Subject: Remote-controlled load carrier for fire and rescue crews

Hello,

We equip regional fire and rescue crews, who carry hose, pumps and cutting gear by hand where vehicles can't go. We need a four-wheeled cargo mule robot, battery-electric and remote-controlled, about 40 a year.

It should carry 500 kg, reach 20 km/h on level ground, and climb short banks of 40° empty and 20° fully loaded. It must tow a 1,000 kg trailer on level track and haul itself out with a 1 t pull. Tracks are rough, so please keep 200 mm clear under the lowest point. To pass gates and fit our trailers it may be 1.3 m wide, 2.3 m long and 750 kg without load.

The bed should offer at least 0.9 x 1.05 m, no higher than 1 m, and load from any side. People will sit on an opened long side, so it must bear 1 kN at its edge. A lashing point must hold the full load at 0.7 g. We also want to take the bed off without tools.

A shift is six hours of mixed driving. Crews must restore an empty machine on the spot, without tools and without lifting anything over 20 kg. It works in rain and mud and gets hosed down: IP65.

Anyone beside it, on either side, must be able to stop it, and so must the operator by radio. Once stopped it must hold on those banks. A dead machine must still be pushable.

It must take the puncture-proof wheels we stock: 680 mm across, 228 mm wide, four M12 studs on a 156 mm circle, 115 mm centre hole.

Our workshops have hand tools, a press and a welder. They should be able to change a damaged wheel drive in half a day and replace bent parts singly.

We can pay about €60,000 each, and nothing extra for tooling.

Regards,
Equipment purchasing

**Design reasoning**

**What the banks and the turns ask**

I set a design mass of 590 kg. With 500 kg aboard, each wheel carries 1,090 × 9.81 / 4 = 2.67 kN.

- Bank of 20°, laden: 1,090 × 9.81 × sin 20° × 0.34 m / 4 = 311 N m per wheel.
- Bank of 40°, empty: 316 N m per wheel.
- Turn on the spot, laden, if the wheels skid round: 2,673 N × 0.34 m × 595/759 = 713 N m times the friction. Here 595 mm is half the wheelbase and 759 mm the distance from the robot's centre to a wheel.

The turn sets the peak torque. The level track sets the speed: 20 km/h on a 680 mm tyre is 156 rpm.

**Four ways the layout could have gone**

| Choice | Taken | Rejected, and why |
|---|---|---|
| Steering | Skid, no steered wheels | A wheel turned 30° is 680 sin 30° + 228 cos 30° = 537 mm wide. Two leave 226 mm of the 1.3 m for the hull. |
| Drive | Motor and 25:1 reducer in line with each wheel | A direct motor of the same diameter needs 750/32 = 23 times the 25 mm stack, or 586 mm. |
| Suspension | Swing arm with parallel torque link | An upper wishbone has no room: about 12 mm remains over the motor at full bump. On a single arm, 2.2 kN of thrust acting 391 mm below the pivot would lift or press the wheel with 2.3 kN. |
| Hull | Bolted plates | A welded frame needs its pivot seats machined after welding, on a large machine, and can't be repaired plate by plate. |

The price settles the last row. At 40 a year, cut plates need drilling jigs but no moulds or dies.

**From 32 N m to the ground**

Each 2.2 kW motor gives 12 N m lasting and 32 N m for ten seconds. Through 25:1 at 94 % that is 280 and 750 N m at the wheel. The reducer is rated 900 N m. The lasting torque holds to about 9 km/h, where power takes over.

A spring-applied 32 N m brake sits on the motor's tail and holds 32 × 25 = 800 N m at the wheel. That puts 216 MPa of shear in the half shaft's 27 mm hexagon, so the shaft is hardened 42CrMo4. It runs through the hollow wheel shaft to a manual free-wheel hub. Turning four dials uncouples reducers and brakes, so a dead robot rolls.

Two 30210 taper bearings carry the wheel, whose middle lies 47 mm outboard of theirs.

**Keeping the wheels down**

The arm is 210 mm between pivots and gives 80 mm of bump and 16 mm of droop. The torque link lies 120 mm above it, so the drive doesn't turn as it rises and its torque goes into the hull.

The spring has 12 mm wire and 64 N/mm. At full bump the wheel is pushed down with (84 mm × 64 + 230 N of gas + 4,000 N of buffer) × 0.945 = 9.1 kN. The damper stands 166 mm inboard of the tyre's middle, so the arm is twisted with 1.5 kN m. Its bushes are 150 mm apart and take 10 kN each from this twist alone, or 13 MPa on 25 × 30 mm. Cast bronze with grease suits that in mud.

**A hull with two doors in it**

Each pack holds 50.4 V × 45 Ah = 2.27 kWh. Four give at most 9.1 kWh, or 1.5 kW on average over six hours. At about 15 kg each, one person can lift a pack. A single large battery would weigh about 60 kg.

The packs slide into a tub between the wheels, two from each side. The doorways interrupt the hull's sides, so two windowed webs carry the shear across the tub in near line with the side plates. Electronics bays sit above the motors. Edge screws need thickness, so most walls are 12 mm. Dowels fix the main joints.

**The bed**

The floor is at 898 mm. All four sides drop and stop level, when heels on their hinge lugs meet the base rails. Pegs take side forces. Four ball lock pins release the bed, once its two antenna leads are unscrewed by hand.

**Who makes what**

| Pieces | Material | Process |
|---|---|---|
| Hull plates | 7075-T6, 6 and 12 mm | Laser; most milled on the edges; drilled and tapped in jigs |
| Arms, drive carriers, pivot brackets | 7075-T6 | Milled |
| Motor tube and shields | 6061-T6 | Turned |
| Shafts, pivot pins | 42CrMo4 | Turned; seats ground; pins hardened and chromed |
| Skin | 5052-H32, 3 mm | Laser, bent |
| Skin edging, bed frames | S355 tube, S235 tabs | Sawn or laser-cut, welded |
| Pack guides | Acetal | Routed |

7075 is strong but welds poorly, so it is bolted. Welded parts are steel. They vary more than milled ones, so skin holes are oversize and the edging sits on shims.

Frameless motors, reducers, brakes, dampers, free-wheel hubs, cells, controllers, winch and wheels are bought.

**Leads that move with the wheels**

Each drive has one lead of three power cores and a screened one, with a keyed M40 plug at both ends. It hangs in a level U. Lead or drive comes off without opening motor or bay.

A stop button on each side and a radio stop receiver lie in the same relay loops. Any of them opens both contactors and drops all brakes, with no software between.

**Putting it together, and taking it apart**

Tub first, with guides, shelf and webs; then bays, arms and complete drives; then edging, deck, bonnets, packs, doors, flanks, wheels and bed. For a drive change the wheel comes off, then the plug at the motor, the lower damper screw, one link screw and one pivot pin.

**Check against the request**

- Payload 500 kg: to be tested; it takes about 27 mm of the bump travel.
- 20 km/h: met by gearing, 3,900 / 25 = 156 rpm. Power leaves 1.5 kN of thrust there, against 1.1 kN of drag, laden at 10 %.
- Banks: torque is enough for short climbs, stability and grip to be tested. Laden, the lasting torque ends near 17°. I would not go beyond 25° laden; at 40° it would be close to tipping. An angle sensor at each torque link, which turns as the swing arm does, tells the boards that it is laden and how far it leans on its springs; 500 kg turns the link by 7°. With the inertial unit they then stop it gently where the ground reaches 25°, or 20° across the bank, where its wheels stand 942 mm apart and not 1,190, and let it only drive back. If a sensor fails, the robot counts as laden.
- Towing 1,000 kg: met on thrust. At 10 % drag it needs 2.1 kN of 3.3 kN lasting thrust. The coupling for the trailer's drawbar isn't in the model yet, and its type must be asked.
- 1 t pull: missed. Round the fairlead's lip the rope turns 90°, and at a friction of 0.1 the drum must pull e^(0.1 × π/2) = 1.17 times as much, or 11.5 kN. With its drum full it gives at most 420 N m / 42.5 mm = 9.9 kN, so the winch must be stronger, and the loads below rise with it. By friction alone, the winch's four M8 screws would need 9.81 / (4 × 0.15) = 16 kN of preload each. That is all that class 8.8 gives. With the rope at the drum's end, 39 mm off centre, the twist would make it 24 kN, too near the 26 kN of class 12.9, so the winch's foot also rests on the two cheeks that carry its fairlead. They are pushed up against it before their own screws are tightened. The worse one takes 9.81 × 109.5 / 141 = 7.6 kN on 9 × 8 mm, or 106 MPa.
- Clearance: 218 mm under the motors' brake covers on unloaded tyres. To be tested laden, since more than 18 mm of tyre flex would miss the 200 mm.
- Size: met, 1,170 mm wide and 2,032 mm long over the tow rings.
- Mass under 750 kg: met. My estimate by groups is 654 kg, over my own 590. Wheel torques rise by 6 % laden and 11 % empty, and the verdicts stand.
- Bed: met, 1,024 × 1,214 mm at 898 mm, open on four sides, removed without tools. The antennas go with it, so without the bed the radio link is lost. If it has to drive like that, they need a place on the hull. Two lashing studs stand 50 mm above its floor.
- 1 kN on a long side, and lashing at 0.7 g (3.4 kN): designed for, to be tested. End sides are not meant as seats. Someone will still sit on them, and if they lay on the bonnets, that would put 1 kN into 3 mm sheet. So they stop on the same heels as the long ones, with the same 230 N m. Their base rails pass it through the corner posts into the side base rails; even all on one of these, 1 kN × 317 mm gives 187 MPa in S355. This too is to be tested.
- Six hours: not shown. Laden, at 10 % drag, 1.5 kW gives at most 1.5 / 1.13 = 1.3 m/s on average, so the crews' mix of loads and speeds is needed to work it out. IP65: to be tested.
- Restoring without tools, under 20 kg: met, about 15 kg a pack.
- Stopping from both sides and by radio: met. Holding: met on brake torque; 9.4 kN at the tyres against 4.1 kN on the worst bank, at the heavier mass. At 40° the tyres also need a friction of tan 40° = 0.84; where mud or wet grass gives less, it must go up and down on the winch rope, front uphill and hooked on above before it starts.
- Pushing when dead: met on the level, by several people: at 10 % drag it takes 0.64 kN empty and 1.1 kN laden. With all four dials turned nothing brakes it, so two wheel chocks, to be set first, and a line for slopes must go with every robot, in a bag tied to a corner post of the bed, or to a tow ring while the bed is off. None of these is in the model yet. On a slope it pulls with up to 4.8 kN, laden at 25°, so the line is one that breaks at no less than 25 kN, and runs from its tow rings round a fixed point.
- Stock wheels: met on the sizes given: 680 × 228 mm, four M12 studs on 156 mm, a 114.9 mm pilot. Their offset, drawn as 5 mm, is still to be measured.
- Drive change in half a day: to be tested. Single plates and panels unbolt; the edging and bed frames are repaired by welding.
- €60,000: not costed; quotes have to come in before release. Bolted plates, bent sheet, bought motors and reducers, and matching ends serve it. The drilling jigs and the brake covers' spinning mandrel must be paid for out of that price.

The main weakness is skid steering. Laden on very grippy ground, with friction near 1.0, the robot may stall in a turn on the spot. There it must turn in a wide arc. Above a friction of 280 / 755 = 0.37 the turn also exceeds the lasting torque, so the motors' heating has to be worked out.

design.py (build123d, millimetres) builds the pieces and their assembly, and ends with product, the parts list, where each made piece names the folder of its shop programs. Its other words: bodies: what moves as one, the first standing still; joins: how the copies of a body hold; joints: a tree, each at 0 in the pose drawn; stops: copies that meet at the end of a range; loops: pins that close a linkage; couples: gears, screws, belts and cables; rolls: how it runs on the floor; springs: their two ends; cables: drawn only; order: each copy with the way it comes from, and how far; show: about six seconds of the product at work; along: threaded on before the wire is fixed; carries: the load of its use; yearly: how many are made in a year; spec: the ratings, loads, sizes and flows of such a product; drives: what moves each axis; tools: tool points with their payload. Part 1 of 6:

FILE: design.py
"""Four-wheeled cargo mule: bolted 7075 hull, four sprung wheel drives, folded skin and a drop-side basket.

z is up from the floor, -y is forward and +x is the robot's left. The robot is the same at both ends: sizes are
given for the rear end (y > 0), and the front is the rear turned half round.
"""
import math
from functools import cache

from build123d import *


# ---------------------------------------------------------------- wheels
AXLE_Y, AXLE_Z = 595, 340  # half the wheelbase; tyre radius
WHEEL_X, TYRE_W = 471, 228  # middle of the tread from the centre plane
BAND_R, BAND_EDGE_R, BAND_CROWN_R, SHOULDER_R = 303, 312, 323, 323
SPOKES, SPOKE_T, WEB_T = 42, 3, 5
SPOKE_LINE = [(179, 0), (215, 1), (245, 10), (272, 18), (300, 20)]  # radius, sweep
RIM_R, RIM_W, RIM_T, DISC_T, WHEEL_BORE = 176, 156, 4, 6, 115
STUD_PCD, STUD_PHASE = 156, {1: -9, -1: -36}  # utility-vehicle pattern 4 x 156, M12
TREAD_PITCHES, TREAD_MIRROR = 18, 164
TREAD_LUGS = [  # along the tread, across it
    [(20, -112), (64, -112), (68, -84), (54, -70), (34, -76), (44, -84), (40, -92), (25, -88)],
    [(-16, -76), (12, -80), (32, -54), (24, -28), (-4, -22), (-12, -38), (6, -42), (6, -56), (-16, -56)],
    [(58, -52), (76, -66), (92, -50), (76, -12), (62, 12), (34, 6), (46, -24), (62, -26), (64, -38)],
]
TREAD_RIBS, TREAD_R = (80, 94, 108, 122), 337
HUB_WINDOW = [(104, -16, 6), (124, -40, 6), (146, -26, 6), (146, 26, 6), (124, 40, 6), (104, 16, 6)]
HUB_RIB, HUB_RIB_H = [(66, -14), (118, -62), (150, -52), (150, 52), (118, 62), (66, 14)], 12
HUB_RECESS, HUB_COLLAR = (7, 3), (128, 5)  # round each window: width, floor; round the bore: diameter, height

# ---------------------------------------------------------------- hull
PLATE, SKIN_PLATE = 12, 6
BELLY_Z, DECK_Z = 330, 866
HULL_LOW, HULL_TOP = BELLY_Z + SKIN_PLATE, DECK_Z - SKIN_PLATE
TUB_X, TUB_Y = 500, 178  # the battery tub between the wheels
TUB_IN = TUB_Y - PLATE
BAY_X, BAY_Z, BAY_Y, DECK_Y = 230, 560, 580, 605  # electronics bays over the motors
BAY_IN = BAY_X - PLATE
END_Y, END_LOW, END_TOP = 890, 525, 760  # end bulkhead
SIDE_STEP_Z, SIDE_DIP = 835, (720, 775)
TUB_TOP_X, TUB_LOW_X = (60, 280, 450), (40, 95, 150, 250, 300, 360, 415, 475)  # screw rows
SIDE_ROOT_Z, SIDE_TOP_Y, SIDE_LOW_Y = (610, 720, 820), (220, 330, 460), (270, 400, 530)
BAY_WALL_Z, BAY_WALL_X, END_WALL_Z = (600, 700, 790, 835), 110, (545, 590, 660, 740)
HULL_TAP = 16  # depth of the M6 threads in the plates' edges; the seams are closed with sealant
DOWELS, DOWEL_PLAY = {4: (16, 10), 6: (24, 12), 8: (24, 14)}, 0.03  # diameter: length, pressed length
TUB_DOWEL_X, SIDE_DOWEL_Z, END_DOWEL_Z, BRACKET_DOWEL, MOUNT_DOWEL_Z = 200, (665, 770), (567, 700), 14, 820
DOWEL_SLOT = (7, 4.05)  # in the belly, for each tub bulkhead's second dowel: it takes up the scatter of their distance
TUB_WEB_X, TUB_WEB_LOW, TUB_WEB_WINDOW = 240, 600, (250, 640, 818)  # the side plates go on across the tub as two webs; window: width, sill, lintel
TUB_WEB_SCREW_Z, TUB_WEB_DOWEL_Z, TUB_WEB_TOP_Y = (618, 690, 770, 842), 730, (-120, -40, 40, 120)
POST_X, POST_Y, POST_Z, POST_SCREW_Z = (482, 502), 228, (495, 850), (520, 670, 830)  # door posts
TOW_X, TOW_Z, TOW_BOSS_D, TOW_BOSS_L = 120, 613, 48, 55
POWER_HOLE, SIGNAL_HOLE, GROMMET_D = (190, 730), (0, 780), 50  # cable ways
FLANK_GLAND, FLOOR_SOCKET = (370, 800), (190, 262)  # each drive plugs in under its bay
BAY_GLAND_X, BAY_GLAND_Z, ANTENNA_GLAND_X = 150, 790, (75, 110)  # one gland for each cable
WINCH_GLAND, AUXILIARY_GLAND, CHOPPER_GLAND, BAY_VENT = (120, 690), (60, 690), (-85, 700), (-150, 700)
LAMP_HOLE, SMALL_GROMMET_D = (800, 728), 16
HATCH, HATCH_Y, HATCH_LAP, HATCH_EDGE, HATCH_SCREW_X = (420, 254), 395, 26, 18, 68  # over each bay
HATCH_SEAL, HATCH_GROOVE, HATCH_GASKET_W = 8, (10, 2), 8  # in from the edge, so outside the screws; width, depth

# ---------------------------------------------------------------- suspension
# Swing arm and torque link are a parallelogram: the drive's carrier does not turn, so drive torque goes into the hull and does not jack the wheel
ARM_L, ARM_DROP, ARM_H, ARM_FORK = 210, 6, 50, 60  # between the pivots, degrees below level, height, depth of the fork
ARM_WAIST, ARM_WINDOW = (40, 125), [(68, 27, 12), (90, 120, 12)]  # where it widens; half of its window
LINK_UP, LINK_H, LINK_FORK = 120, 32, 42  # the torque link over the arm
LINK_MAGNET = (20, 31, 4)  # round the head of the link's screw at the hull: bore, outside, thickness
ANGLE_SENSOR, SENSOR_X, SENSOR_SCREW, SENSOR_GLAND = (16, 56, 30), 338, 20, (200, 640)  # 1 beside the magnet; its lead goes into the bay
DRIVE_X, DRIVE_T, DRIVE_TILT = 290, 30, 10  # the drive's carrier
KNUCKLE, KNUCKLE_R, DAMPER_LUG, LUG_R, HORN_R = 170, 50, (45, 150), 18, 90  # on the carrier, from the axle
DROOP, BUMP = 4.5, 22  # degrees at the arm: 16 and 80 mm at the wheel
KNUCKLE_Y = AXLE_Y - KNUCKLE * math.cos(math.radians(DRIVE_TILT))
KNUCKLE_Z = AXLE_Z + KNUCKLE * math.sin(math.radians(DRIVE_TILT))
PIVOT_Y = KNUCKLE_Y - ARM_L * math.cos(math.radians(ARM_DROP))
PIVOT_Z = KNUCKLE_Z + ARM_L * math.sin(math.radians(ARM_DROP))
BRACKET_T, BRACKET_X, BRACKET_H, BRACKET_R, BRACKET_SCREWS = 20, (110, 322), 84, 28, (-30, 30)
LINK_BRACKET_H, LINK_BRACKET_SCREWS = 60, (-18, 18)
PIVOT_D, PIVOT_PLAY, PIVOT_HEAD, PIVOT_TAP = 25, 0.08, (44, 6), 21  # the chrome takes half of the play
PIVOT_KEY_R, PIVOT_KEY_HOLE = 18, 4.2  # a dowel through its head keeps the pin from turning in bracket or ear
BUSH_OVERSIZE = 0.05  # ISO 4379, bore E6: pressing closes it by 0.03, and the chromed pin then runs with 0.06
BUSH_OD, BUSH_L, WIPER_L, THRUST_WASHER = 32, 30, 4, (26, 44, 1.5)  # at each end of a pivot
SLEEVE_D, SLEEVE_SPIGOT, SLEEVE_BORE, SLEEVE_FLANGE, SLEEVE_FLANGE_T, SLEEVE_PCD = 50, 46, 28, 90, 12, 70
SLEEVE_PLAY = 0.25  # at each end
SLEEVE_FROM, SLEEVE_TO = BRACKET_X[0] + BRACKET_T + THRUST_WASHER[2] + SLEEVE_PLAY, BRACKET_X[1] - THRUST_WASHER[2] - SLEEVE_PLAY
PIVOT_X, BOSS_HALF, BUSH_SEAT = (SLEEVE_FROM + SLEEVE_TO) / 2, (SLEEVE_TO - SLEEVE_FROM) / 2, BUSH_L + WIPER_L
DAMPER_L, DAMPER_LEAN, DAMPER_D, EYE_W, EYE_PIN = 350, 33, 54, 24, 12
DAMPER_X = DRIVE_X + DRIVE_T / 2
CLEVIS_W, SEAT_D, SEAT_T, DAMPER_TUBE, DAMPER_BORE, DAMPER_ROD, DAMPER_GUIDE = 40, 88, 8, (140, 316), 46, 14, 10
DAMPER_STROKE, PISTON_L = 90, 15  # a gas-pressure monotube, which works body up; 81 of its stroke are used, and its gas pushes with 230 N
BUMP_BUFFER, BUMP_CUP, CUP_DRAIN = (40, 56), (46, 56), 4  # touches 48 mm into the bump; at 80 it is half as high, and the body meets its cup: bore, outside
SPRING_PILOT = (60, 12)  # on both seats
SPRING_OD, SPRING_WIRE, SPRING_COILS, SPRING_SEATS, SPRING_FREE = 85, 12, 8.5, (44, 296), 268  # 64 N/mm; wire and coils are what the payload asks
MOUNT_SHOULDER, MOUNT_TAP, FORK_DEPTH = 60, 19, 38  # shoulder screw 12 x 60
MOUNT_W, MOUNT_EAR, MOUNT_DROP, MOUNT_SCREWS = 50, 20, 16, [(dy, z) for dy in (-14, 14) for z in (800, 840)]

# ---------------------------------------------------------------- wheel drive: stations along the axle, from the centre plane
MOTOR_D, COVER_Z, COVER_T, COVER_R = 240, 85, 3, 12
SHIELD_Z, BRAKE_Z, COVER_RIM_Z, TUBE_Z, TUBE_END = 166, 172, 189.5, 190, 278
STATOR_D, STATOR_BORE, STATOR_Z, STACK, WINDING, STATOR_STEP = 200, 150, 234, 25, 12, 194
ROTOR_BORE, AIR_GAP, ROTOR_HUB_Z, ROTOR_HOLE = 130, 0.6, 229, 25
SPIGOT_D, SPIGOT_L, TIE_PCD, DRIVE_PCD, DRIVER_HOLE = 130, 4, 216, 162, 14
MOTOR_TURN, CLOCK_ANGLE, CLOCK_SEAT = 25, 157.5, (4.1, 8)  # the leads point up past the knuckle; the rear shield's dowel and its hole
GUIDE_PIN, GUIDE_PIN_HOLE = (70, 18), 8.2  # length, pressed length; they take the stator 13 mm before it meets the magnets
MOTOR_FLAT, MOTOR_SOCKET_Z, LEAD_HOLE_R, LEAD_HOLE = 113, 215, 86, 20  # the tail plug passes through the rear shield's hole
TAIL_ANGLE, TAIL_SOCKET, TAIL_SCREW, TAIL_THREAD, TAIL_PLUG = 35, (36, 18, 10), 13, (12, 8), (15, 35)  # encoder and brake plug in under the cover; M12 x 1
O_RING_Z, O_RING_CORD, COVER_SCREW_Z = 171, 3, 185
COVER_BELL, COVER_BELL_Z, COVER_PLAY = 3, (175, 179), 0.5  # the cover's mouth is wider, so rim and screw holes pass clear over the O-ring
BALL_BEARING, BALL_RACE = (25, 52, 15), 33.6  # 6205
WAVE_WASHER = (43.5, 51.6, 0.6, 2.4)  # bore, outside, sheet, working height (4.8 free); preloads the rear bearing
SHAFT_FROM, SHAFT_TO, SHAFT_D, SHAFT_COLLAR, INPUT_D = 136, 335, 30, 38, 24
KEY, KEY_DEPTH, KEY_HUB, KEY_Z = (20, 8, 7), 4, 3.3, (151, 245, 320)  # DIN 6885 A; brake, rotor hub, reducer
BRAKE_D, BRAKE_L, BRAKE_PCD, BRAKE_DISC = 148, 63.9, 132, (9, 19)
STATOR_LUG, STATOR_LUG_R, STATOR_LUG_Z, STATOR_LUG_ANGLE = (14, 18), 85, 201, 60  # the leads leave the winding inside its own diameter
SUN_BEARING, SUN_END, KM_NUT = 325, 340, (70, 11)
ENCODER_D, ENCODER_GAP, ENCODER_SCREWS = 64, 0.6, [(49.5, -14), (49.5, 14)]
RATIO, REDUCER_D, REDUCER_Z, REDUCER_END = 25, 180, 300, 395
HALF_SHAFT, HALF_SHAFT_Z, HEX_AF, HEX_L, HEX_PLAY = 32, (354, 515), 27, 30, 0.15  # from the reducer through the wheel shaft to the free-wheel hub
WHEEL_SHAFT_Z, WHEEL_SHAFT_BORE, TAB_WASHER_T, TAB_SLOT = 385, 34, 1.25, (6, 3)  # MB10 and its slot
TAPER = (50, 90, 21.75, 17)  # 30210: bore, outside, width, width of the cup
CUP_Z, HOUSING_D, HOUSING_FLANGE, HOUSING_END = (419.75, 428), 112, 16, 461
SEAL = (70, 90, 10)
FLANGE_D, FLANGE_Z, WHEEL_FACE, PILOT_END, CAP_BORE = 184, 464, 476, 483, 76
CAP_FLANGE, CAP_BOSS, CAP_BOSS_END, CAP_D, CAP_END, CAP_PCD, CAP_SEAT, CAP_SEAM = 114, 100, 512, 93, 557, 104, 491, 546
CAP_DIAL, CAP_BAR, CAP_DIAL_DEPTH, CAP_PIN, CAP_LID, CAP_SCALLOP, CAP_SCALLOP_PCD = 54, 8, 8, 4, 12, 14, 107.5
LID_SCREWS, LID_SCREW_PCD, LID_SCREW_D = 6, 82, 5
CAP_PLAY, CAP_DOWEL_DEEP = 0.3, 10.3  # a dowel and a diamond pin set the free-wheel hub, and its pilot only guides it on
DIAMOND_SHANK, DIAMOND_HEAD = (6, 0.02, 12), (7.96, 2.4, 6, 10)  # size, interference (p6), length; over the lands, land, across, length
CAP_DOWEL_R, CLUTCH_D, CLUTCH_Z, DIAL_TURN, DIAL_PIN_R = 49, 60, (488, 520), 150, 20

# ---------------------------------------------------------------- skin
SHEET, BEND_R = 3, 4
FLANK_X, FACET_Y, FACET_X, NOSE_Y, CREASE_Z, SLOPE = 505, 861, 451, 929, 783, 15
ARCH_Z, ARCH_R, ARCH_NOTCH = 392, 412, (735, 793, 28)
FLANK_FROM, FLANK_LOW, WING_LOW = 182, 557, 642
WING_LEG = [(293, 403), (324, 433), (324, 612), (354, WING_LOW)]
WINDOW_Y, WINDOW_Z, WINDOW = 287, 782, (116, 60)
FLANK_SCREWS = [(212, z) for z in (568, 742, 815)]
FLANGE_S = (78, 300)  # the flank's top flange, up the slope from the crease
EDGING_D, EDGING_WALL, EDGING_GAP, EDGING_VENT = 20, 2, 12, 3
EDGING_TOP = [(470, 305), (470, 135)]  # x, distance up the slope
EDGING_NOSE = [(367, 690), (232, 626), (232, 385)]  # x, z
TAB_T, TAB_EDGE, TAB_HOLE, FLANK_HOLE = 6, 12, 8, 9  # the panels' holes leave room for the weldments' tolerance
SHIM, SHIM_T = (24, 69), 1.5  # between the edging's brackets and the hull, changed to suit each weldment
CORNER_SCREWS = [(14, 39), (39, 14)]  # from the two tubes
CROSS_TAB_X, CROSS_TAB = 198, [(-30, 14), (30, 14)]  # tab screws: along the tube, away from it
SLANT_TAB_AT, SLANT_TAB = 80, [(-16, 23), (16, 23)]
NOSE_TAB_Z, NOSE_TAB = 603, [(0, 17), (12, 44)]
WING_TAB_Z, WING_TAB = (735, 497), [(-15.5, 29), (15.5, 29)]
TOP_TAB_S, TOP_TAB = 215, [(-16, 10), (16, 10)]
NOSE_OPENING = (100, 523, 20)  # half width, top, chamfer
VENT_W, VENT_TOP, VENTS = 7, 230, [(254, 66), (305, 100), (334, 120), (386, 156), (416, 176)]
STRIP_W, STRIP_T, STRIP_S, STRIP_LOW = 144, 1.5, 185, 669
CAMERA_Z, CAMERA_HOLE, CAMERA_SCREW_X = 714, 70, 38
HANDLE, HANDLE_BAR, HANDLE_EDGE, HANDLE_S, HANDLE_SCREW_X = (184, 46, 14), (18, 11), 4, 269, 83
RAIL_X, RAIL_S, RAIL_L, RAIL_H, RAIL_SCREWS = 157, 104, 125, 14, (-30, 40)
BUFFER_STUD = 18
BEZEL = [(346, 775, 8), (139, 775, 8), (214, 632, 8), (346, 696, 8)]
BEZEL_T, CARRIER_T = 4, 12
BEZEL_SCREWS = [(152, 766.5), (211, 766.5), (270, 766.5), (184, 703)]
LAMP_WINDOW = [(337, 762, 8), (298, 762, 8), (238, 727, 8), (260, 676, 8), (337, 712, 8)]
CHEVRON = [(252, 759, 1.5), (164, 759, 2), (218, 654, 2), (232, 661, 2), (203, 722, 8), (208, 737, 8)]
HEADLAMP, HEADLAMP_TILT = (287, 728), 24
LAMP_BODY, LAMP_PITCH, LAMP_EARS, LAMP_SLOT = (84, 44, 30), 38, 28, (74, 36)
LED_AT, LED_TILT, LED_BOARD, LED_HOLES, LED_SLOT = (199, 708), 117, (104, 34), [(-24, -13), (24, -13)], (96, 14)
LED_BOARD_OFF, BOARD_T = -5, 1.6

# ---------------------------------------------------------------- doors and switches
DOOR_Y, DOOR_T, DOOR_TOP, DOOR_SWING = 180, 4, 865, 110
DOOR_X = POST_X[1] + DOOR_T
FITTING_Z, FITTING_PLATE, FITTING_SCREWS = (525, 777), (181, 214, 46, 5), [(205, -15), (205, 15)]
HINGE_AT, STRAP_SCREWS, LATCH_AT, LATCH_SCREWS = (522, 188), (95, 145), (530, 172), (120, 150)
FITTING_R, LATCH_SWING, KEEPER_BAR = 8, 90, ((535, 541), (184, 196))
GASKET_T = 3  # the gaskets are squeezed by 1
PACK_BUFFER, PACK_BUFFER_STUD, PACK_BUFFER_Y = (30, 40), 8, -35  # squeezed by 3, it holds its pack home with 240 N
STIFFENER, STIFFENER_Z, STIFFENER_RIM, STIFFENER_WINDOWS = (312, 10), (345, 849), 25, [(365, 405), (545, 757)]
STOP_TRAVEL, BUTTON_DEPTH = 5, 47
STOP_X, STOP_Y, START_Y, STOP_PANEL, STOP_FOOT = 473, 303, 250, (335, 84), (415, 435, 22)  # pressed home, the head is still 2 proud of the flank

# ---------------------------------------------------------------- basket
CORNER_X, CORNER_Y, POST_W, POST_SPAN = 527, 622, 30, (862, 1122)
HINGE_Z, HINGE_OUT, BARREL, BARREL_FROM, BARREL_PLAY, HINGE_PIN, HINGE_BORE = 890, 14, (18, 74), 52, 1, 10, 10.5
BASE_RAIL, BASE_TOP, BEARER, BEARER_Y, FLOOR_T, TUBE_WALL = (30, 20, 2.5), 899, 30, (-540, -250, 0, 250, 540), 2, 2
PEG_X, PEG, PEG_TIP, PEG_HOLE = 400, (18, 22), (10, 8), 20  # the pegs take the load's side forces; their holes and the lock pins' are drilled after welding
FRAME_TUBE, FRAME_WALL, FRAME_SPAN, FRAME_FACE, FRAME_GAP = 20, 2, (11, 236), -7, 4  # from the hinge's axis
PANEL_T, PANEL_FACE, PANEL_GAP, PANEL_NOTCH, PANEL_GRIP = 2.5, -8, 3, (45, 22), (190, 32)
PIN_L, PIN_HEAD, PIN_HOLE, PIN_PLAY, RING_R, RING_WIRE, RING_HANG = 105, (16, 3), 97.5, 0.6, 9.2, 1.6, 20
PANEL_TAB, PANEL_TAB_AT = [(-47, 13), (0, 13), (47, 13)], {"side": 300, "end": 261}
CATCH_HOLE, LOCK_PIN, PIN_BORE = 10, 8, 8.1  # of the posts, for bolts and lock pins; the lock pins and their blocks
BOLT_UP, BOLT_D, BOLT_TRAVEL, BOLT_BOSS, BOLT_TAP, LUG_T = 201, 8, 11, (18, 20), 12, 10
HEEL = (10, 17)  # from the hinge's axis: the sides stop level on their base rails, clear of tyres, stop buttons and bonnets, and bear 1 kN on the outer rail; the heels pass the edging by 2
SHUT_Z, SHUT_TAB, SHUT_TAB_T, SHUT_BUFFER, SHUT_SQUEEZE = {1: 1063, -1: 1045}, (26, 16), 2, (15, 10), 2  # each side shuts on two buffers; at a post one stands over the other
DRAIN_Z, STUB_D, STUB_Z, LOCK_Z = 912, 20, 836, 846
LOCK_X, LOCK_SCREW_Y, LOCK_GRIP = (488, 502), (572, 594), 55
LASHING, STUD_FOOT, FLOOR_DRAIN, FLOOR_DRAIN_X = (-54, 490), (40, 4), 12, 90
STUD_NECK, STUD_HEAD, STUD_TAP = (22, 42), (30, 50), 21  # diameters and heights
STUD_PAD, STUD_PAD_T = (70, 36, 40), 10  # width at the stud, at the far bearer, and how far past the stud it stays wide
ANTENNAS, ANTENNA_FOOT, ANTENNA_TOP, ANTENNA_D = [(527, 669), (565, 645)], 1000, 1315, 16
N_THREAD, N_STUD, N_HOLE, N_NUT, N_PLUG = (15.875, 1.058), 22, 16.2, 3, (20, 34, 8)  # N connector, 5/8-24 UNEF; plug: across, long, screwed on
DROP = 90  # down to the heels

# ---------------------------------------------------------------- batteries and electrics
PACK, PACK_WALL, PACK_CAP, PACK_X, PACK_Y = (385, 140, 200), 3, 14, 70, 78
PACK_FLANGE, PACK_NOSE, PACK_CAP_PLAY, PACK_PLAY = 4, 3, 1, 2.5  # the caps' rim and its chamfer; room for the box section's tolerance at the caps and in the tracks
PACK_SCREW_Z, PACK_VENT = 60, (-40, -65)
BAIL, BAIL_ROD, BAIL_UP, BAIL_LUG, BAIL_SCREW = (130, 58), 10, 7, (38, 58), 43  # folding handle: between its legs, reach
CELL, CELL_PITCH, CELL_GRID = (21, 70), 22.5, (14, 5)
GUIDE, GUIDE_FLOOR, GUIDE_SCREW_X, GUIDE_RELIEF = (420, 328, 15), 8, (85, 405), 8
GUIDE_FLARE, GUIDE_MOUTH, GUIDE_RAMP = (348, 388), (1, 161), (392, 14)  # the tracks widen from, to; their sides there; the ramp to the sill: start, degrees
PACK_Z = HULL_LOW + GUIDE_FLOOR + PACK[2] / 2
SHELF_Z = HULL_LOW + 2 * GUIDE_FLOOR + PACK[2] + PACK_PLAY
SHELF_X, SHELF_T, SHELF_BEND_R, SHELF_LIP, SHELF_SCREWS, SHELF_SLOT = 470, 5, 6, 42, [(120, 583), (400, 583)], (90, 230)
SOCKET_PANEL, SOCKET_PANEL_SCREW, SOCKET_WAY = 100, 34, 40  # a bar from wall to wall, on which the packs' caps stop: its height, its screws, the sockets' holes
SOCKET_X, SOCKET_D, SOCKET_SCREW, PLUG_NUT, PLUG_NOSE = PACK_X - PLATE, 32, 28, 4, (20, 18)
SOCKET_FACE, SOCKET_BACK = PACK_X - PLUG_NUT - 1, 20  # the plug never bottoms
CHARGE_SCREW_Y, CHARGE_T = 145, 10
SHELF_UNITS = {  # middle, foot, screw spacing along y
    "Fuse block": [((-160, 0), (100, 220), 200)],
    "Distribution block": [((160, 0), (100, 220), 200)],
    "Contactor": [((-300, -60), (56, 90), 72), ((-300, 60), (56, 90), 72)],
    "Converter 24 V": [((330, -70), (140, 110), 96)],
    "Converter 12 V": [((330, 70), (140, 110), 96)],
    "Inertial unit": [((-400, 90), (50, 76), 62)],
    "Stop receiver": [((-400, -80), (80, 110), 96)],
}
FOOT_T, UNIT_H = 5, {"Fuse block": 60, "Distribution block": 60, "Contactor": 64, "Converter 24 V": 46, "Converter 12 V": 46, "Inertial unit": 26, "Stop receiver": 40}
CONTROLLER_AT, CONTROLLER, CONTROLLER_SCREWS = (400, 690), (200, 130, 50), (180, 100)
CONTROLLER_PORTS, PORT_UP, PORT_DEPTH = {-48: 24, 0: 14, 48: 24}, 28, 12  # keyed sockets in its end: place, size
CHOPPER_Y, CHOPPER_Z, CHOPPER, CHOPPER_SCREWS = 735, 605, (130, 120, 130), (150, 84)  # under each bonnet, 25 clear of the bay; its fan blows down and out
CHOPPER_FAN, CHOPPER_FINS, CHOPPER_BOX = (116, 44, 38), (15, 8, 2.5), (40, 50, 100)  # across, hub, depth; gaps, pitch, thickness; the switch and its terminals
CHOPPER_BRACKET_SCREWS = [(766, 550), (809, 581)]  # their holes go through the side plates
CHOPPER_BRACKET_Z, CHOPPER_BRACKET_EDGE = (552, 604), 12
DRIVE_FLANGE, DRIVE_FLANGE_SCREWS, DRIVE_SPIGOT = (48, 64, 4), (36, 52), (34, 12)  # the flange sets the socket's key, and so the way that its plug points
DRIVE_THREAD, DRIVE_THREAD_Z, DRIVE_RING, DRIVE_PLUG = 40, (8, 20), 48, (38, 48)  # M40 x 1.5; the plug's body: across, high
OUTLET, OUTLET_UP, BOOT, BOOT_PITCH = (30, 26), 30, (13, 11, 20), 14  # across, reach; a bend-relief boot for each core: root, tip, length
BOARD_Y, BOARD, BOARD_SCREWS, BOARD_PROP_Y, STANDOFF = 448, (140, 100), (124, 84), 25, 10
BOX_Y, BOX_SCREW_X, BOX, SWITCH, SWITCH_SCREW_X = 340, 62, (140, 110, 46), (104, 70, 30), 45
WINCH_Y, WINCH_Z, WINCH_SCREWS, ROPE_X, ROPE_R = 822, 690, (124, 76), 25, 45
STOPPER_D, ROPE_D, ROPE_OUT, WINCH_ENDS, ALARM_L = 30, 5, 400, (-130, 175), 70
ROPE_Y = WINCH_Y + ROPE_R - ROPE_D / 2
FAIRLEAD, FAIRLEAD_SLOT, FAIRLEAD_LIPS, FAIRLEAD_SCREW_X, FAIRLEAD_GRIP = (190, 72), (56, 14), (3, 25), 76, 12  # slot: between its centres, wide; lips: toward the drum, outward
CHEEK_W, CHEEK_SCREW_Z = 46, (570, 610)

# ---------------------------------------------------------------- screws
# Every screw and stud in metal goes in with medium threadlocker, which also seals the hull's tapped holes
# What is bolted to the outside of hull, door or pack is bedded in sealant; hatches and lower pack guides have sealing screws
PITCH = {3: 0.5, 4: 0.7, 5: 0.8, 6: 1, 8: 1.25, 10: 1.5, 12: 1.75, 16: 1.5, 20: 2.5, 25: 1.5, 40: 1.5}
CLEAR = {3: 3.4, 4: 4.5, 5: 5.5, 6: 6.6, 8: 9, 10: 11, 12: 13.5, 20: 22}
TAP_DRILL = {3: 2.5, 4: 3.3, 5: 4.2, 6: 5, 8: 6.8, 10: 8.5, 12: 10.2, 16: 14.5, 20: 17.5, 25: 23.5}
CAP_HEAD = {3: (5.5, 2.5), 4: (7, 3), 5: (8.5, 4), 6: (10, 5), 8: (13, 6), 10: (16, 8), 20: (30, 17)}  # head, key
BUTTON_HEAD = {4: (7.6, 2.2, 2.5), 5: (9.5, 2.75, 3), 6: (10.5, 3.3, 4), 8: (14, 4.4, 5)}  # head, height, key
FLANGED_HEAD, BOLT_FLANGE = (13.6, 1.2), (14.2, 1.1, 6.6)  # M6: ISO 7380-2; DIN 6921, with the head's height
HEXAGON = {6: (10, 4), 12: (18, 7.5)}  # flats, head
GLAND = {16: (19, 25), 25: (30, 30)}  # flats, height
LEAD_D, POWER_LEAD_D = 6, 14  # the cables in the glands
LOCKING_NUT = {6: (10, 5.2, 7), 10: (16, 8.4, 11.4)}  # flats, hexagon, height

LEAD_IN, SUNK_HEAD, WASHER_T = 0.5, 11.2, 2.5  # chamfer of a seat; ISO 10642 M5 head; ISO 7093 M10
SLIP, FIT, WIDE_FIT = 0.02, 0.05, 0.1  # play on the diameter: of a sliding seat, a spigot and a motor's shield
PRESS, BUSH_PRESS, SHRINK = 0.03, 0.05, 0.08  # interference: of a ball bearing, a bush, and aluminium that is put on hot

UP = (Align.CENTER, Align.CENTER, Align.MIN)
DOWN = (Align.CENTER, Align.CENTER, Align.MAX)
SIDES = (1, -1)
ENDS = {"rear": Location(), "front": Rot(0, 0, 180)}


# ================================================================ drawing helpers
def sin(degrees):
    return math.sin(math.radians(degrees))


def cos(degrees):
    return math.cos(math.radians(degrees))


def tan(degrees):
    return math.tan(math.radians(degrees))


def both(values):
    return [s * v for v in values for s in (-1, 1)]


def paired(points):
    """The points and their images across x = 0."""
    return [(s * p[0], *p[1:]) for p in points for s in (-1, 1)]


def flipped(points):
    return [(-p[0], *p[1:]) for p in reversed(points)]


def grid(across, along, at=(0, 0)):
    return [(at[0] + i * across / 2, at[1] + j * along / 2) for i in (-1, 1) for j in (-1, 1)]


def ring(pcd, count, start=0):
    return [(pcd / 2 * cos(start + 360 * k / count), pcd / 2 * sin(start + 360 * k / count)) for k in range(count)]


def moved(points, at, angle=0):
    return [(at[0] + x * cos(angle) - y * sin(angle), at[1] + x * sin(angle) + y * cos(angle)) for x, y in points]


def beside(path, gap):
    """The polyline that runs gap to the left of path."""
    ways = [(Vector(b) - Vector(a)).normalized() for a, b in zip(path, path[1:])]
    lefts = [Vector(-w.Y, w.X) for w in (ways[0], *ways, ways[-1])]
    return [tuple(Vector(p) + (a + b) * gap / (1 + a.dot(b)))[:2] for p, a, b in zip(path, lefts, lefts[1:])]


def aim(at, out, across=None):
    return Plane(at, x_dir=across, z_dir=out).location


def outline(points):
    """A sketch through (x, y) or (x, y, corner radius)."""
    if sum(a[0] * b[1] - b[0] * a[1] for a, b in zip(points, [*points[1:], points[0]])) < 0:
        points = points[::-1]
    with BuildSketch() as sketch:
        Polygon(*[p[:2] for p in points], align=None)
        for radius in {p[2] for p in points if len(p) > 2}:
            fillet([sketch.vertices().sort_by_distance((*p[:2], 0))[0] for p in points if p[2:] == (radius,)], radius)
    return sketch.sketch


def belt(a, ra, b, rb):
    """The four points at which the outer tangents touch two circles."""
    way = math.degrees(math.atan2(b[1] - a[1], b[0] - a[0]))
    lean = math.degrees(math.acos((ra - rb) / math.dist(a, b)))
    return [moved([(r, 0)], at, way + s * lean)[0] for at, r, s in ((a, ra, -1), (b, rb, -1), (b, rb, 1), (a, ra, 1))]


def turn(profile, mode=Mode.ADD):
    """Revolves (diameter, z) or (diameter, z, chamfer) about z."""
    points = []
    for before, p, after in zip([profile[-1], *profile], profile, [*profile[1:], profile[0]]):
        here = Vector(p[0] / 2, p[1])
        ends = [here + (Vector(q[0] / 2, q[1]) - here).normalized() * p[2] for q in (before, after)] if len(p) > 2 else [here]
        points += [(v.X, v.Y) for v in ends]
    revolve((Plane.XZ * outline(points)).faces(), Axis.Z, mode=mode)


def on(z, points):
    return [(*p, z) for p in points]


def drill(points, d, depth, out=(0, 0, 1)):
    """Plain holes from points on a face whose normal is out."""
    with Locations(*[aim(p, out) for p in points]):
        Cylinder(d / 2, depth, align=DOWN, mode=Mode.SUBTRACT)


def seat_room(at, d, depth):
    """A through seat from z = 0 up, with a lead-in at both ends."""
    with BuildPart() as room:
        turn([(0, 0), (d + 2 * LEAD_IN, 0), (d, LEAD_IN), (d, depth - LEAD_IN), (d + 2 * LEAD_IN, depth), (0, depth)])
    return Pos(*at) * room.part


@cache
def drill_room(d, depth, thread=0, thread_depth=0):
    with BuildPart() as room:
        mouth = [(thread, 0), (thread, -thread_depth), (d, -thread_depth)] if thread else [(d, 0)]
        turn([(0, 0), *mouth, (d, -depth), (0, -depth - d / 2 / tan(59))])
    return room.part


def drill_blind(points, d, depth, out=(0, 0, 1)):
    with Locations(*[aim(p, out) for p in points]):
        add(drill_room(d, depth), mode=Mode.SUBTRACT)


def tap(points, m, depth, out=(0, 0, 1)):
    """Blind threads, drilled three pitches deeper."""
    with Locations(*[aim(p, out) for p in points]):
        add(drill_room(TAP_DRILL[m], depth + 3 * PITCH[m], m, depth), mode=Mode.SUBTRACT)


def dowel_seats(points, d, out):
    """Blind and reamed; the dowel is pressed in."""
    drill_blind(points, d, DOWELS[d][1] + 2, out)


def block(x, y, z, mode=Mode.ADD):
    """A box between the given pairs."""
    with Locations((min(x), min(y), min(z))):
        Box(abs(x[1] - x[0]), abs(y[1] - y[0]), abs(z[1] - z[0]), align=Align.MIN, mode=mode)


def hexagon(flats, z0, z1, mode=Mode.ADD):
    with BuildSketch(Plane.XY.offset(z0)) as sketch:
        RegularPolygon(flats / 2, 6, major_radius=False)
    extrude(sketch.sketch, z1 - z0, mode=mode)


def setback(angle, t=SHEET, r=BEND_R):
    return (r + t) * tan(angle / 2)


def bend(a, b, first, second, t=SHEET, r=BEND_R):
    """The bend along the sharp outer edge a-b, between two faces with these outward normals."""
    first, second = Vector(first).normalized(), Vector(second).normalized()
    angle = first.get_angle(second)
    a, b = (Vector(p) - (first + second).normalized() * (r + t) / cos(angle / 2) for p in (a, b))
    section = Face(Wire.make_polygon([a + first * r, a + first * (r + t), b + first * (r + t), b + first * r]))
    revolve(section, Axis(a, first.cross(second)), angle)


def flat(plane, points, t=SHEET, mode=Mode.ADD):
    """A sheet face whose outer side lies in plane."""
    extrude((plane * outline(points)).faces(), t, dir=-plane.z_dir, mode=mode)


def tube_section(w, h, wall):
    with BuildSketch() as section:
        RectangleRounded(w, h, 1.5 * wall)
        RectangleRounded(w - 2 * wall, h - 2 * wall, 0.5 * wall, mode=Mode.SUBTRACT)
    return section.sketch


# ================================================================ hull: plates are dimensioned from the robot's datum planes
BRACKET_FEET = paired([(x + BRACKET_T / 2, PIVOT_Z) for x in BRACKET_X])
LINK_FEET = paired([(DAMPER_X, PIVOT_Z + LINK_UP)])
FOOT_SCREWS = [(x, z + dz) for feet, row in ((BRACKET_FEET, BRACKET_SCREWS), (LINK_FEET, LINK_BRACKET_SCREWS)) for x, z in feet for dz in row]
TUB_WEB_SCREWS = paired([(TUB_WEB_X, z) for z in TUB_WEB_SCREW_Z])
SENSOR_HOLES = [(SENSOR_X, PIVOT_Z + LINK_UP + dz) for dz in both([SENSOR_SCREW])]
SOCKET_PANEL_X = SOCKET_X + PLATE / 2
SOCKET_PANEL_SCREWS = paired([(SOCKET_PANEL_X, PACK_Z + dz) for dz in both([SOCKET_PANEL_SCREW])])


@cache
def make_tub_bulkhead():
    with BuildPart() as part:
        block((-TUB_X, TUB_X), (HULL_LOW, HULL_TOP), (0, PLATE))
        drill(on(PLATE, [*paired([POWER_HOLE]), SIGNAL_HOLE]), GROMMET_D, PLATE)
        drill(on(PLATE, paired([(BAY_X - PLATE / 2, z) for z in SIDE_ROOT_Z] + [(sum(POST_X) / 2, z) for z in POST_SCREW_Z])), CLEAR[6], PLATE)
        drill(on(PLATE, TUB_WEB_SCREWS + SOCKET_PANEL_SCREWS), CLEAR[6], PLATE)
        drill(on(PLATE, paired([(TUB_WEB_X, TUB_WEB_DOWEL_Z), (SOCKET_PANEL_X, PACK_Z)])), 6 + DOWEL_PLAY, PLATE)
        drill(on(PLATE, FOOT_SCREWS), CLEAR[10], PLATE)
        drill([(x, z + dz, PLATE) for x, z in BRACKET_FEET for dz in both([BRACKET_DOWEL])] + on(PLATE, LINK_FEET), 8 + DOWEL_PLAY, PLATE)
        drill(on(PLATE, paired([(BAY_X - PLATE / 2, z) for z in SIDE_DOWEL_Z])), 4 + DOWEL_PLAY, PLATE)
        drill(on(PLATE, paired(SHELF_SCREWS)), 6, PLATE)
        drill(on(PLATE, [(STOP_FOOT[1], WINDOW_Z + dz) for dz in both([STOP_FOOT[2]])]), 5, PLATE)
        drill(on(PLATE, paired([FLANK_GLAND])), 16, PLATE)
        drill(on(PLATE, paired(SENSOR_HOLES)), 5, PLATE)
        tap([(x, HULL_TOP, PLATE / 2) for x in both(TUB_TOP_X)], 6, HULL_TAP, (0, 1, 0))
        tap([(x, HULL_LOW, PLATE / 2) for x in both(TUB_LOW_X)], 6, HULL_TAP, (0, -1, 0))
        dowel_seats([(x, HULL_LOW, PLATE / 2) for x in both([TUB_DOWEL_X])], 4, (0, -1, 0))
    return part.part


@cache
def make_tub_web():
    """It carries the hull's shear past the doors; cables and hands pass through its window."""
    wide, sill, lintel = TUB_WEB_WINDOW
    with BuildPart() as part:
        block(both([TUB_IN]), (TUB_WEB_LOW, HULL_TOP), (0, PLATE))
        with BuildSketch():
            with Locations((0, (sill + lintel) / 2)):
                RectangleRounded(wide, lintel - sill, 20)
        extrude(amount=PLATE, mode=Mode.SUBTRACT)
        tap([(y, HULL_TOP, PLATE / 2) for y in TUB_WEB_TOP_Y], 6, HULL_TAP, (0, 1, 0))
        for s in SIDES:
            tap([(s * TUB_IN, z, PLATE / 2) for z in TUB_WEB_SCREW_Z], 6, HULL_TAP, (s, 0, 0))
            dowel_seats([(s * TUB_IN, TUB_WEB_DOWEL_Z, PLATE / 2)], 6, (s, 0, 0))
    return part.part


def lower_eye(swing=0):
    """y and z of the damper's lower eye with the arm swung up so far."""
    knuckle, = moved([(ARM_L, 0)], (PIVOT_Y, PIVOT_Z), swing - ARM_DROP)
    return moved([(KNUCKLE - DAMPER_LUG[0], DAMPER_LUG[1])], knuckle, -DRIVE_TILT)[0]


UPPER_EYE = (lower_eye()[0] - DAMPER_L * sin(DAMPER_LEAN), lower_eye()[1] + DAMPER_L * cos(DAMPER_LEAN))
STROKE_OUT = math.dist(lower_eye(-DROOP), UPPER_EYE) - DAMPER_L
STROKE_IN = DAMPER_L - math.dist(lower_eye(BUMP), UPPER_EYE)
MOUNT_HOLES = [(UPPER_EYE[0] + dy, z) for dy, z in MOUNT_SCREWS]
MOUNT_DOWELS = paired([(MOUNT_SCREWS[0][0], MOUNT_DOWEL_Z)])


@cache
def make_side_plate():
    with BuildPart() as part:
        extrude(outline([(TUB_Y, BAY_Z), (SIDE_DIP[0], BAY_Z, 30), (SIDE_DIP[1], END_LOW, 30), (END_Y, END_LOW), (END_Y, END_TOP),
                         (DECK_Y + 40, SIDE_STEP_Z), (DECK_Y, SIDE_STEP_Z, 6), (DECK_Y, HULL_TOP), (TUB_Y, HULL_TOP)]), PLATE)
        drill(on(PLATE, [LAMP_HOLE]), SMALL_GROMMET_D, PLATE)
        drill(on(PLATE, [SENSOR_GLAND]), 16, PLATE)
        drill(on(PLATE, [(BAY_Y - PLATE / 2, z) for z in BAY_WALL_Z] + [(END_Y - PLATE / 2, z) for z in END_WALL_Z]), CLEAR[6], PLATE)
        drill(on(PLATE, MOUNT_HOLES), CLEAR[8], PLATE)
        drill(on(PLATE, moved(MOUNT_DOWELS, (UPPER_EYE[0], 0))), 4 + DOWEL_PLAY, PLATE)
        drill(on(PLATE, [(END_Y - PLATE / 2, z) for z in END_DOWEL_Z]), 6 + DOWEL_PLAY, PLATE)
        dowel_seats([(TUB_Y, z, PLATE / 2) for z in SIDE_DOWEL_Z], 4, (-1, 0, 0))
        drill(on(PLATE, grid(*CONTROLLER_SCREWS, CONTROLLER_AT) + CHOPPER_BRACKET_SCREWS), 5, PLATE)
        tap([(TUB_Y, z, PLATE / 2) for z in SIDE_ROOT_Z], 6, HULL_TAP, (-1, 0, 0))
        tap([(y, HULL_TOP, PLATE / 2) for y in SIDE_TOP_Y], 6, HULL_TAP, (0, 1, 0))
        tap([(y, BAY_Z, PLATE / 2) for y in SIDE_LOW_Y], 6, HULL_TAP, (0, -1, 0))
    return part.part


BAY_GLANDS = [(x, BAY_GLAND_Z) for x in (-BAY_GLAND_X, 0, BAY_GLAND_X)] + [AUXILIARY_GLAND]
ANTENNA_GLANDS = [(x, BAY_GLAND_Z) for x in ANTENNA_GLAND_X]


@cache
def make_bay_bulkhead():
    with BuildPart() as part:
        block((-BAY_IN, BAY_IN), (BAY_Z, HULL_TOP), (0, PLATE))
        drill(on(PLATE, [*BAY_GLANDS, *ANTENNA_GLANDS, BAY_VENT]), 16, PLATE)
        drill(on(PLATE, [WINCH_GLAND, CHOPPER_GLAND]), 25, PLATE)
        for s in SIDES:
            tap([(s * BAY_IN, z, PLATE / 2) for z in BAY_WALL_Z], 6, HULL_TAP, (s, 0, 0))
        tap([(x, HULL_TOP, PLATE / 2) for x in both([BAY_WALL_X])], 6, HULL_TAP, (0, 1, 0))
        tap([(x, BAY_Z, PLATE / 2) for x in both([BAY_WALL_X])], 6, HULL_TAP, (0, -1, 0))
    return part.part


CHOPPER_HOLES = grid(*CHOPPER_SCREWS, (0, CHOPPER_Z))


@cache
def make_chopper_bracket():
    """Across the hull, from side plate to side plate."""
    web, fold = Plane((0, CHOPPER_Y, 0), x_dir=(1, 0, 0), z_dir=(0, -1, 0)), setback(90, SHELF_T, SHELF_BEND_R)
    (low, high), edge, ((ay, az), (by, bz)), (x, z) = CHOPPER_BRACKET_Z, CHOPPER_BRACKET_EDGE, CHOPPER_BRACKET_SCREWS, CHOPPER_HOLES[-1]
    half = [(BAY_IN - fold, low), (BAY_IN - fold, high), (x + 4 * edge, high, 20), (x + edge, z + edge, 8)]
    ear = [(CHOPPER_Y + fold, low), (ay - 4, az - edge, 8), (by + edge, bz - edge, 8), (by + edge, high, 8), (CHOPPER_Y + fold, high)]
    with BuildPart() as part:
        flat(web, half + flipped(half), SHELF_T)
        for s in SIDES:
            side = Plane((s * BAY_IN, 0, 0), x_dir=(0, s, 0), z_dir=(s, 0, 0))
            bend((s * BAY_IN, CHOPPER_Y, low), (s * BAY_IN, CHOPPER_Y, high), web.z_dir, side.z_dir, SHELF_T, SHELF_BEND_R)
            flat(side, ear if s == 1 else flipped(ear), SHELF_T)
            drill([(s * BAY_IN, *p) for p in CHOPPER_BRACKET_SCREWS], CLEAR[5], SHELF_T, side.z_dir)
        pierce(web, CHOPPER_HOLES, 5, SHELF_T)
    return part.part


WINCH_HOLES = grid(*WINCH_SCREWS, (0, WINCH_Z))
CHEEK_HOLES = [(FAIRLEAD_SCREW_X, z) for z in CHEEK_SCREW_Z]


@cache
def make_end_bulkhead():
    with BuildPart() as part:
        block((-BAY_IN, BAY_IN), (END_LOW, END_TOP), (0, PLATE))
        drill(on(PLATE, paired([(TOW_X, TOW_Z)])), CLEAR[20], PLATE)
        drill(on(PLATE, WINCH_HOLES), CLEAR[8], PLATE)
        drill(on(PLATE, paired(CHEEK_HOLES)), CLEAR[10], PLATE)
        drill(on(PLATE, paired([(CAMERA_SCREW_X, CAMERA_Z)])), 5, PLATE)
        for s in SIDES:
            tap([(s * BAY_IN, z, PLATE / 2) for z in END_WALL_Z], 6, HULL_TAP, (s, 0, 0))
            dowel_seats([(s * BAY_IN, z, PLATE / 2) for z in END_DOWEL_Z], 6, (s, 0, 0))
    return part.part


FLOOR_SCREWS = paired([(BAY_X - PLATE / 2, y) for y in SIDE_LOW_Y] + [(BAY_WALL_X, BAY_Y - PLATE / 2)])
BOARD_MOUNTS = grid(*BOARD_SCREWS) + [(0, y) for y in both([BOARD_PROP_Y])]
BOARD_HOLES, BOX_HOLES = moved(BOARD_MOUNTS, (0, BOARD_Y)), paired([(BOX_SCREW_X, BOX_Y)])


@cache
def make_bay_floor():
    with BuildPart() as part:
        block((-BAY_X - 3, BAY_X + 3), (TUB_Y, BAY_Y + 3), (0, SKIN_PLATE))
        drill(on(SKIN_PLATE, FLOOR_SCREWS), CLEAR[6], SKIN_PLATE)
        drill(on(SKIN_PLATE, BOARD_HOLES + BOX_HOLES), 4, SKIN_PLATE)
        drill(on(SKIN_PLATE, paired([FLOOR_SOCKET])), DRIVE_SPIGOT[0], SKIN_PLATE)
        drill(on(SKIN_PLATE, paired(grid(*DRIVE_FLANGE_SCREWS, FLOOR_SOCKET))), 4, SKIN_PLATE)
    return part.part


BELLY_SCREWS = [(x, y) for x in both(TUB_LOW_X) for y in both([TUB_Y - PLATE / 2])]
GUIDE_HOLES = [(x, 0) for x in both(GUIDE_SCREW_X)]

CHARGE_HOLES = [(0, y) for y in both([CHARGE_SCREW_Y])]
BELLY_DOWELS, BELLY_SLOTS = ([(s * x, s * (TUB_Y - PLATE / 2)) for s in SIDES] for x in both([TUB_DOWEL_X]))


@cache
def make_belly_plate():
    with BuildPart() as part:
        block((-TUB_X, TUB_X), (-DOOR_Y, DOOR_Y), (0, SKIN_PLATE))
        drill(on(SKIN_PLATE, BELLY_SCREWS + GUIDE_HOLES), CLEAR[6], SKIN_PLATE)
        drill(on(SKIN_PLATE, CHARGE_HOLES), 5, SKIN_PLATE)
        drill(on(SKIN_PLATE, BELLY_DOWELS), 4 + DOWEL_PLAY, SKIN_PLATE)
        with BuildSketch():
            with Locations(*BELLY_SLOTS):
                SlotOverall(*DOWEL_SLOT)
        extrude(amount=SKIN_PLATE, mode=Mode.SUBTRACT)
        drill([(0, 0, SKIN_PLATE)], 14, SKIN_PLATE)  # lead of the charge contacts
    return part.part


DECK_SCREWS = [(x, s * y) for s in SIDES for x, y in paired(
    [(x, TUB_Y - PLATE / 2) for x in TUB_TOP_X] + [(BAY_X - PLATE / 2, y) for y in SIDE_TOP_Y] + [(BAY_WALL_X, BAY_Y - PLATE / 2)])]
DECK_SCREWS += paired([(TUB_WEB_X, y) for y in TUB_WEB_TOP_Y])
LOCK_HOLES = [(sum(LOCK_X) / 2, y) for y in LOCK_SCREW_Y]
PEG_HOLES = grid(2 * PEG_X, 2 * BEARER_Y[-1])
HATCH_ROW = [size - 2 * HATCH_EDGE for size in HATCH]
HATCH_HOLES = grid(*HATCH_ROW) + grid(2 * HATCH_SCREW_X, HATCH_ROW[1]) + paired([(HATCH_ROW[0] / 2, 0)])


@cache
def make_deck_plate():
    with BuildPart() as part:
        half = [(POST_X[1], -DECK_Y), (POST_X[1], -FLANK_FROM), (TUB_X, -DOOR_Y, 4), (TUB_X, DOOR_Y, 4), (POST_X[1], FLANK_FROM), (POST_X[1], DECK_Y)]
        extrude(outline(half + flipped(half)), SKIN_PLATE)
        drill(on(SKIN_PLATE, DECK_SCREWS), CLEAR[6], SKIN_PLATE)
        with Locations(*[(x, s * y, SKIN_PLATE) for x, y in paired(LOCK_HOLES) for s in SIDES]):
            CounterSinkHole(CLEAR[5] / 2, SUNK_HEAD / 2, counter_sink_angle=90)
        drill(on(SKIN_PLATE, PEG_HOLES), CLEAR[8], SKIN_PLATE)
        with BuildSketch():
            with Locations(*[(0, y) for y in both([HATCH_Y])]):
                RectangleRounded(*[size - 2 * HATCH_LAP for size in HATCH], 8)
        extrude(amount=SKIN_PLATE, mode=Mode.SUBTRACT)
        drill(on(SKIN_PLATE, [p for y in both([HATCH_Y]) for p in moved(HATCH_HOLES, (0, y))]), 5, SKIN_PLATE)
    return part.part


def seal_line(out=0):
    """What the middle of a hatch's groove encloses, grown by out."""
    with BuildSketch() as sketch:
        RectangleRounded(*[size - 2 * (HATCH_SEAL - out) for size in HATCH], HATCH_EDGE - HATCH_SEAL + out)
    return sketch.sketch


def seal_band(width):
    with BuildSketch() as sketch:
        add(seal_line(width / 2))
        add(seal_line(-width / 2), mode=Mode.SUBTRACT)
    return sketch.sketch


@cache
def make_hatch():
    """Groove up; the screws clamp its rim on the deck."""
    with BuildPart() as part:
        with BuildSketch():
            RectangleRounded(*HATCH, HATCH_EDGE)
        extrude(amount=SKIN_PLATE)
        extrude((Pos(0, 0, SKIN_PLATE) * seal_band(HATCH_GROOVE[0])).faces(), HATCH_GROOVE[1], dir=(0, 0, -1), mode=Mode.SUBTRACT)
        drill(on(SKIN_PLATE, HATCH_HOLES), CLEAR[5], SKIN_PLATE)
    return part.part


@cache
def make_hatch_gasket():
    with BuildPart() as part:
        extrude(seal_band(HATCH_GASKET_W), GASKET_T)
    return part.part


@cache
def make_basket_peg():
    (d, high), (tip, cone) = PEG, PEG_TIP
    with BuildPart() as part:
        turn([(0, 0), (d, 0), (d, high - cone), (tip, high), (0, high)])
        tap([(0, 0, 0)], 8, 13, (0, 0, -1))
    return part.part


@cache
def make_door_post():
    with BuildPart() as part:
        block(POST_X, (TUB_Y, POST_Y), POST_Z)
        tap([(sum(POST_X) / 2, TUB_Y, z) for z in POST_SCREW_Z], 6, HULL_TAP, (0, -1, 0))
        screws = FLANK_SCREWS + [(y, z + dz) for z in FITTING_Z for y, dz in FITTING_SCREWS]
        drill([(POST_X[1], y, z) for y, z in screws], 6, POST_X[1] - POST_X[0], (1, 0, 0))
    return part.part


@cache
def make_lock_block():
    thick = LOCK_X[1] - LOCK_X[0]
    start, end, low = LOCK_SCREW_Y[0] - 12, CORNER_Y + 11, LOCK_Z - 18
    with BuildPart() as part:
        extrude(outline([(start, low, 4), (end, low, 4), (end, LOCK_Z + 10, 4), (DECK_Y + 4, LOCK_Z + 10, 6), (DECK_Y, HULL_TOP), (start, HULL_TOP)]), thick)
        drill([(CORNER_Y, LOCK_Z, thick)], PIN_BORE, thick)
        tap([(y, HULL_TOP, thick / 2) for y in LOCK_SCREW_Y], 5, 12, (0, 1, 0))
    return part.part


@cache
def make_tow_boss():
    with BuildPart() as part:
        turn([(20, 0), (TOW_BOSS_D, 0, 1), (TOW_BOSS_D, TOW_BOSS_L, 1), (20, TOW_BOSS_L)])  # M20 right through
    return part.part


@cache
def make_guide_cheek():
    """Behind the end bulkhead; the winch's foot rests on two of them, and the fairlead hangs under them."""
    back, top = END_Y - PLATE, WINCH_Z - WINCH_SCREWS[1] / 2 - 12
    with BuildPart() as part:
        extrude(outline([(back, END_LOW), (back, top), (back - 34, top, 8), (back - CHEEK_W, END_LOW)]), BRACKET_T)
        tap([(back, z, BRACKET_T / 2) for z in CHEEK_SCREW_Z], 10, 21, (1, 0, 0))
        tap([(ROPE_Y, END_LOW, BRACKET_T / 2)], 10, 21, (0, -1, 0))
    return part.part


# ================================================================ suspension
PIVOT_REACH = PIVOT_Y - TUB_Y


@cache
def make_pivot_bracket():
    half, nose = BRACKET_H / 2, PIVOT_REACH + BRACKET_R
    with BuildPart() as part:
        extrude(outline([(0, -half), (nose, -half, BRACKET_R), (nose, half, BRACKET_R), (0, half)]), BRACKET_T)
        add(seat_room((PIVOT_REACH, 0), PIVOT_D, BRACKET_T), mode=Mode.SUBTRACT)
        drill([(PIVOT_REACH - PIVOT_KEY_R, 0, BRACKET_T)], 4, BRACKET_T)  # reamed; the dowel goes in from the side of the pin's head
        tap([(0, dz, BRACKET_T / 2) for dz in BRACKET_SCREWS], 10, 21, (-1, 0, 0))
        dowel_seats([(0, dz, BRACKET_T / 2) for dz in both([BRACKET_DOWEL])], 8, (-1, 0, 0))
    return part.part


@cache
def make_link_bracket():
    half, nose = LINK_BRACKET_H / 2, PIVOT_REACH + LUG_R
    with BuildPart() as part:
        extrude(outline([(0, -half), (nose, -half, 24), (nose, half, 24), (0, half)]), DRIVE_T)
        add(seat_room((PIVOT_REACH, 0), EYE_PIN + 2, DRIVE_T), mode=Mode.SUBTRACT)
        tap([(0, dz, DRIVE_T / 2) for dz in LINK_BRACKET_SCREWS], 10, 21, (-1, 0, 0))
        dowel_seats([(0, 0, DRIVE_T / 2)], 8, (-1, 0, 0))
    return part.part


LINK_GAP = DRIVE_T + 0.4


@cache
def make_torque_link():
    """Forked at both ends, over the hull's bracket and over the carrier's horn."""
    with BuildPart() as part:
        with BuildSketch():
            with Locations((ARM_L / 2, 0)):
                SlotCenterToCenter(ARM_L, LINK_H)
        extrude(amount=CLEVIS_W)
        with BuildSketch(Plane.XZ):
            with Locations((0, CLEVIS_W / 2), (ARM_L, CLEVIS_W / 2)):
                RectangleRounded(2 * LINK_FORK, LINK_GAP, 6)
        extrude(amount=LINK_H, both=True, mode=Mode.SUBTRACT)
        drill([(0, 0, CLEVIS_W), (ARM_L, 0, CLEVIS_W)], EYE_PIN, CLEVIS_W)
    return part.part


PIVOT_L = BRACKET_X[1] + BRACKET_T - BRACKET_X[0] - 0.2


@cache
def make_pivot_pin(stock=0):
    """stock: what is left on the shank for the grinder."""
    d = PIVOT_D - PIVOT_PLAY + stock
    with BuildPart() as part:
        turn([(0, -PIVOT_L), (d, -PIVOT_L, 1), (d, 0), (PIVOT_HEAD[0], 0), (*PIVOT_HEAD, 1), (0, PIVOT_HEAD[1])])
        drill([(PIVOT_KEY_R, 0, PIVOT_HEAD[1])], PIVOT_KEY_HOLE, PIVOT_HEAD[1])
        tap([(0, 0, -PIVOT_L)], 10, PIVOT_TAP, (0, 0, -1))
    return part.part


@cache
def make_pivot_sleeve():
    """z = 0 is the face that bolts to the carrier."""
    low, high, spigot = SLEEVE_FROM - DRIVE_X, SLEEVE_TO - DRIVE_X, SLEEVE_SPIGOT - 0.04
    with BuildPart() as part:
        turn([(BUSH_OD, low, 0.5), (SLEEVE_D, low, 1), (SLEEVE_D, -SLEEVE_FLANGE_T), (SLEEVE_FLANGE, -SLEEVE_FLANGE_T, 1), (SLEEVE_FLANGE, 0, 0.5),
              (spigot, 0), (spigot, high, 1), (BUSH_OD, high, 0.5), (BUSH_OD, high - BUSH_SEAT), (SLEEVE_BORE, high - BUSH_SEAT),
              (SLEEVE_BORE, low + BUSH_SEAT), (BUSH_OD, low + BUSH_SEAT)])
        drill([(0, SLEEVE_D / 2, PIVOT_X - DRIVE_X)], 6, SLEEVE_D / 2, (0, 1, 0))  # grease nipple
        drill(on(0, ring(SLEEVE_PCD, 6)), CLEAR[8], SLEEVE_FLANGE_T)
    return part.part


EAR_IN = BRACKET_X[1] - PIVOT_X
EAR_OUT = EAR_IN + BRACKET_T
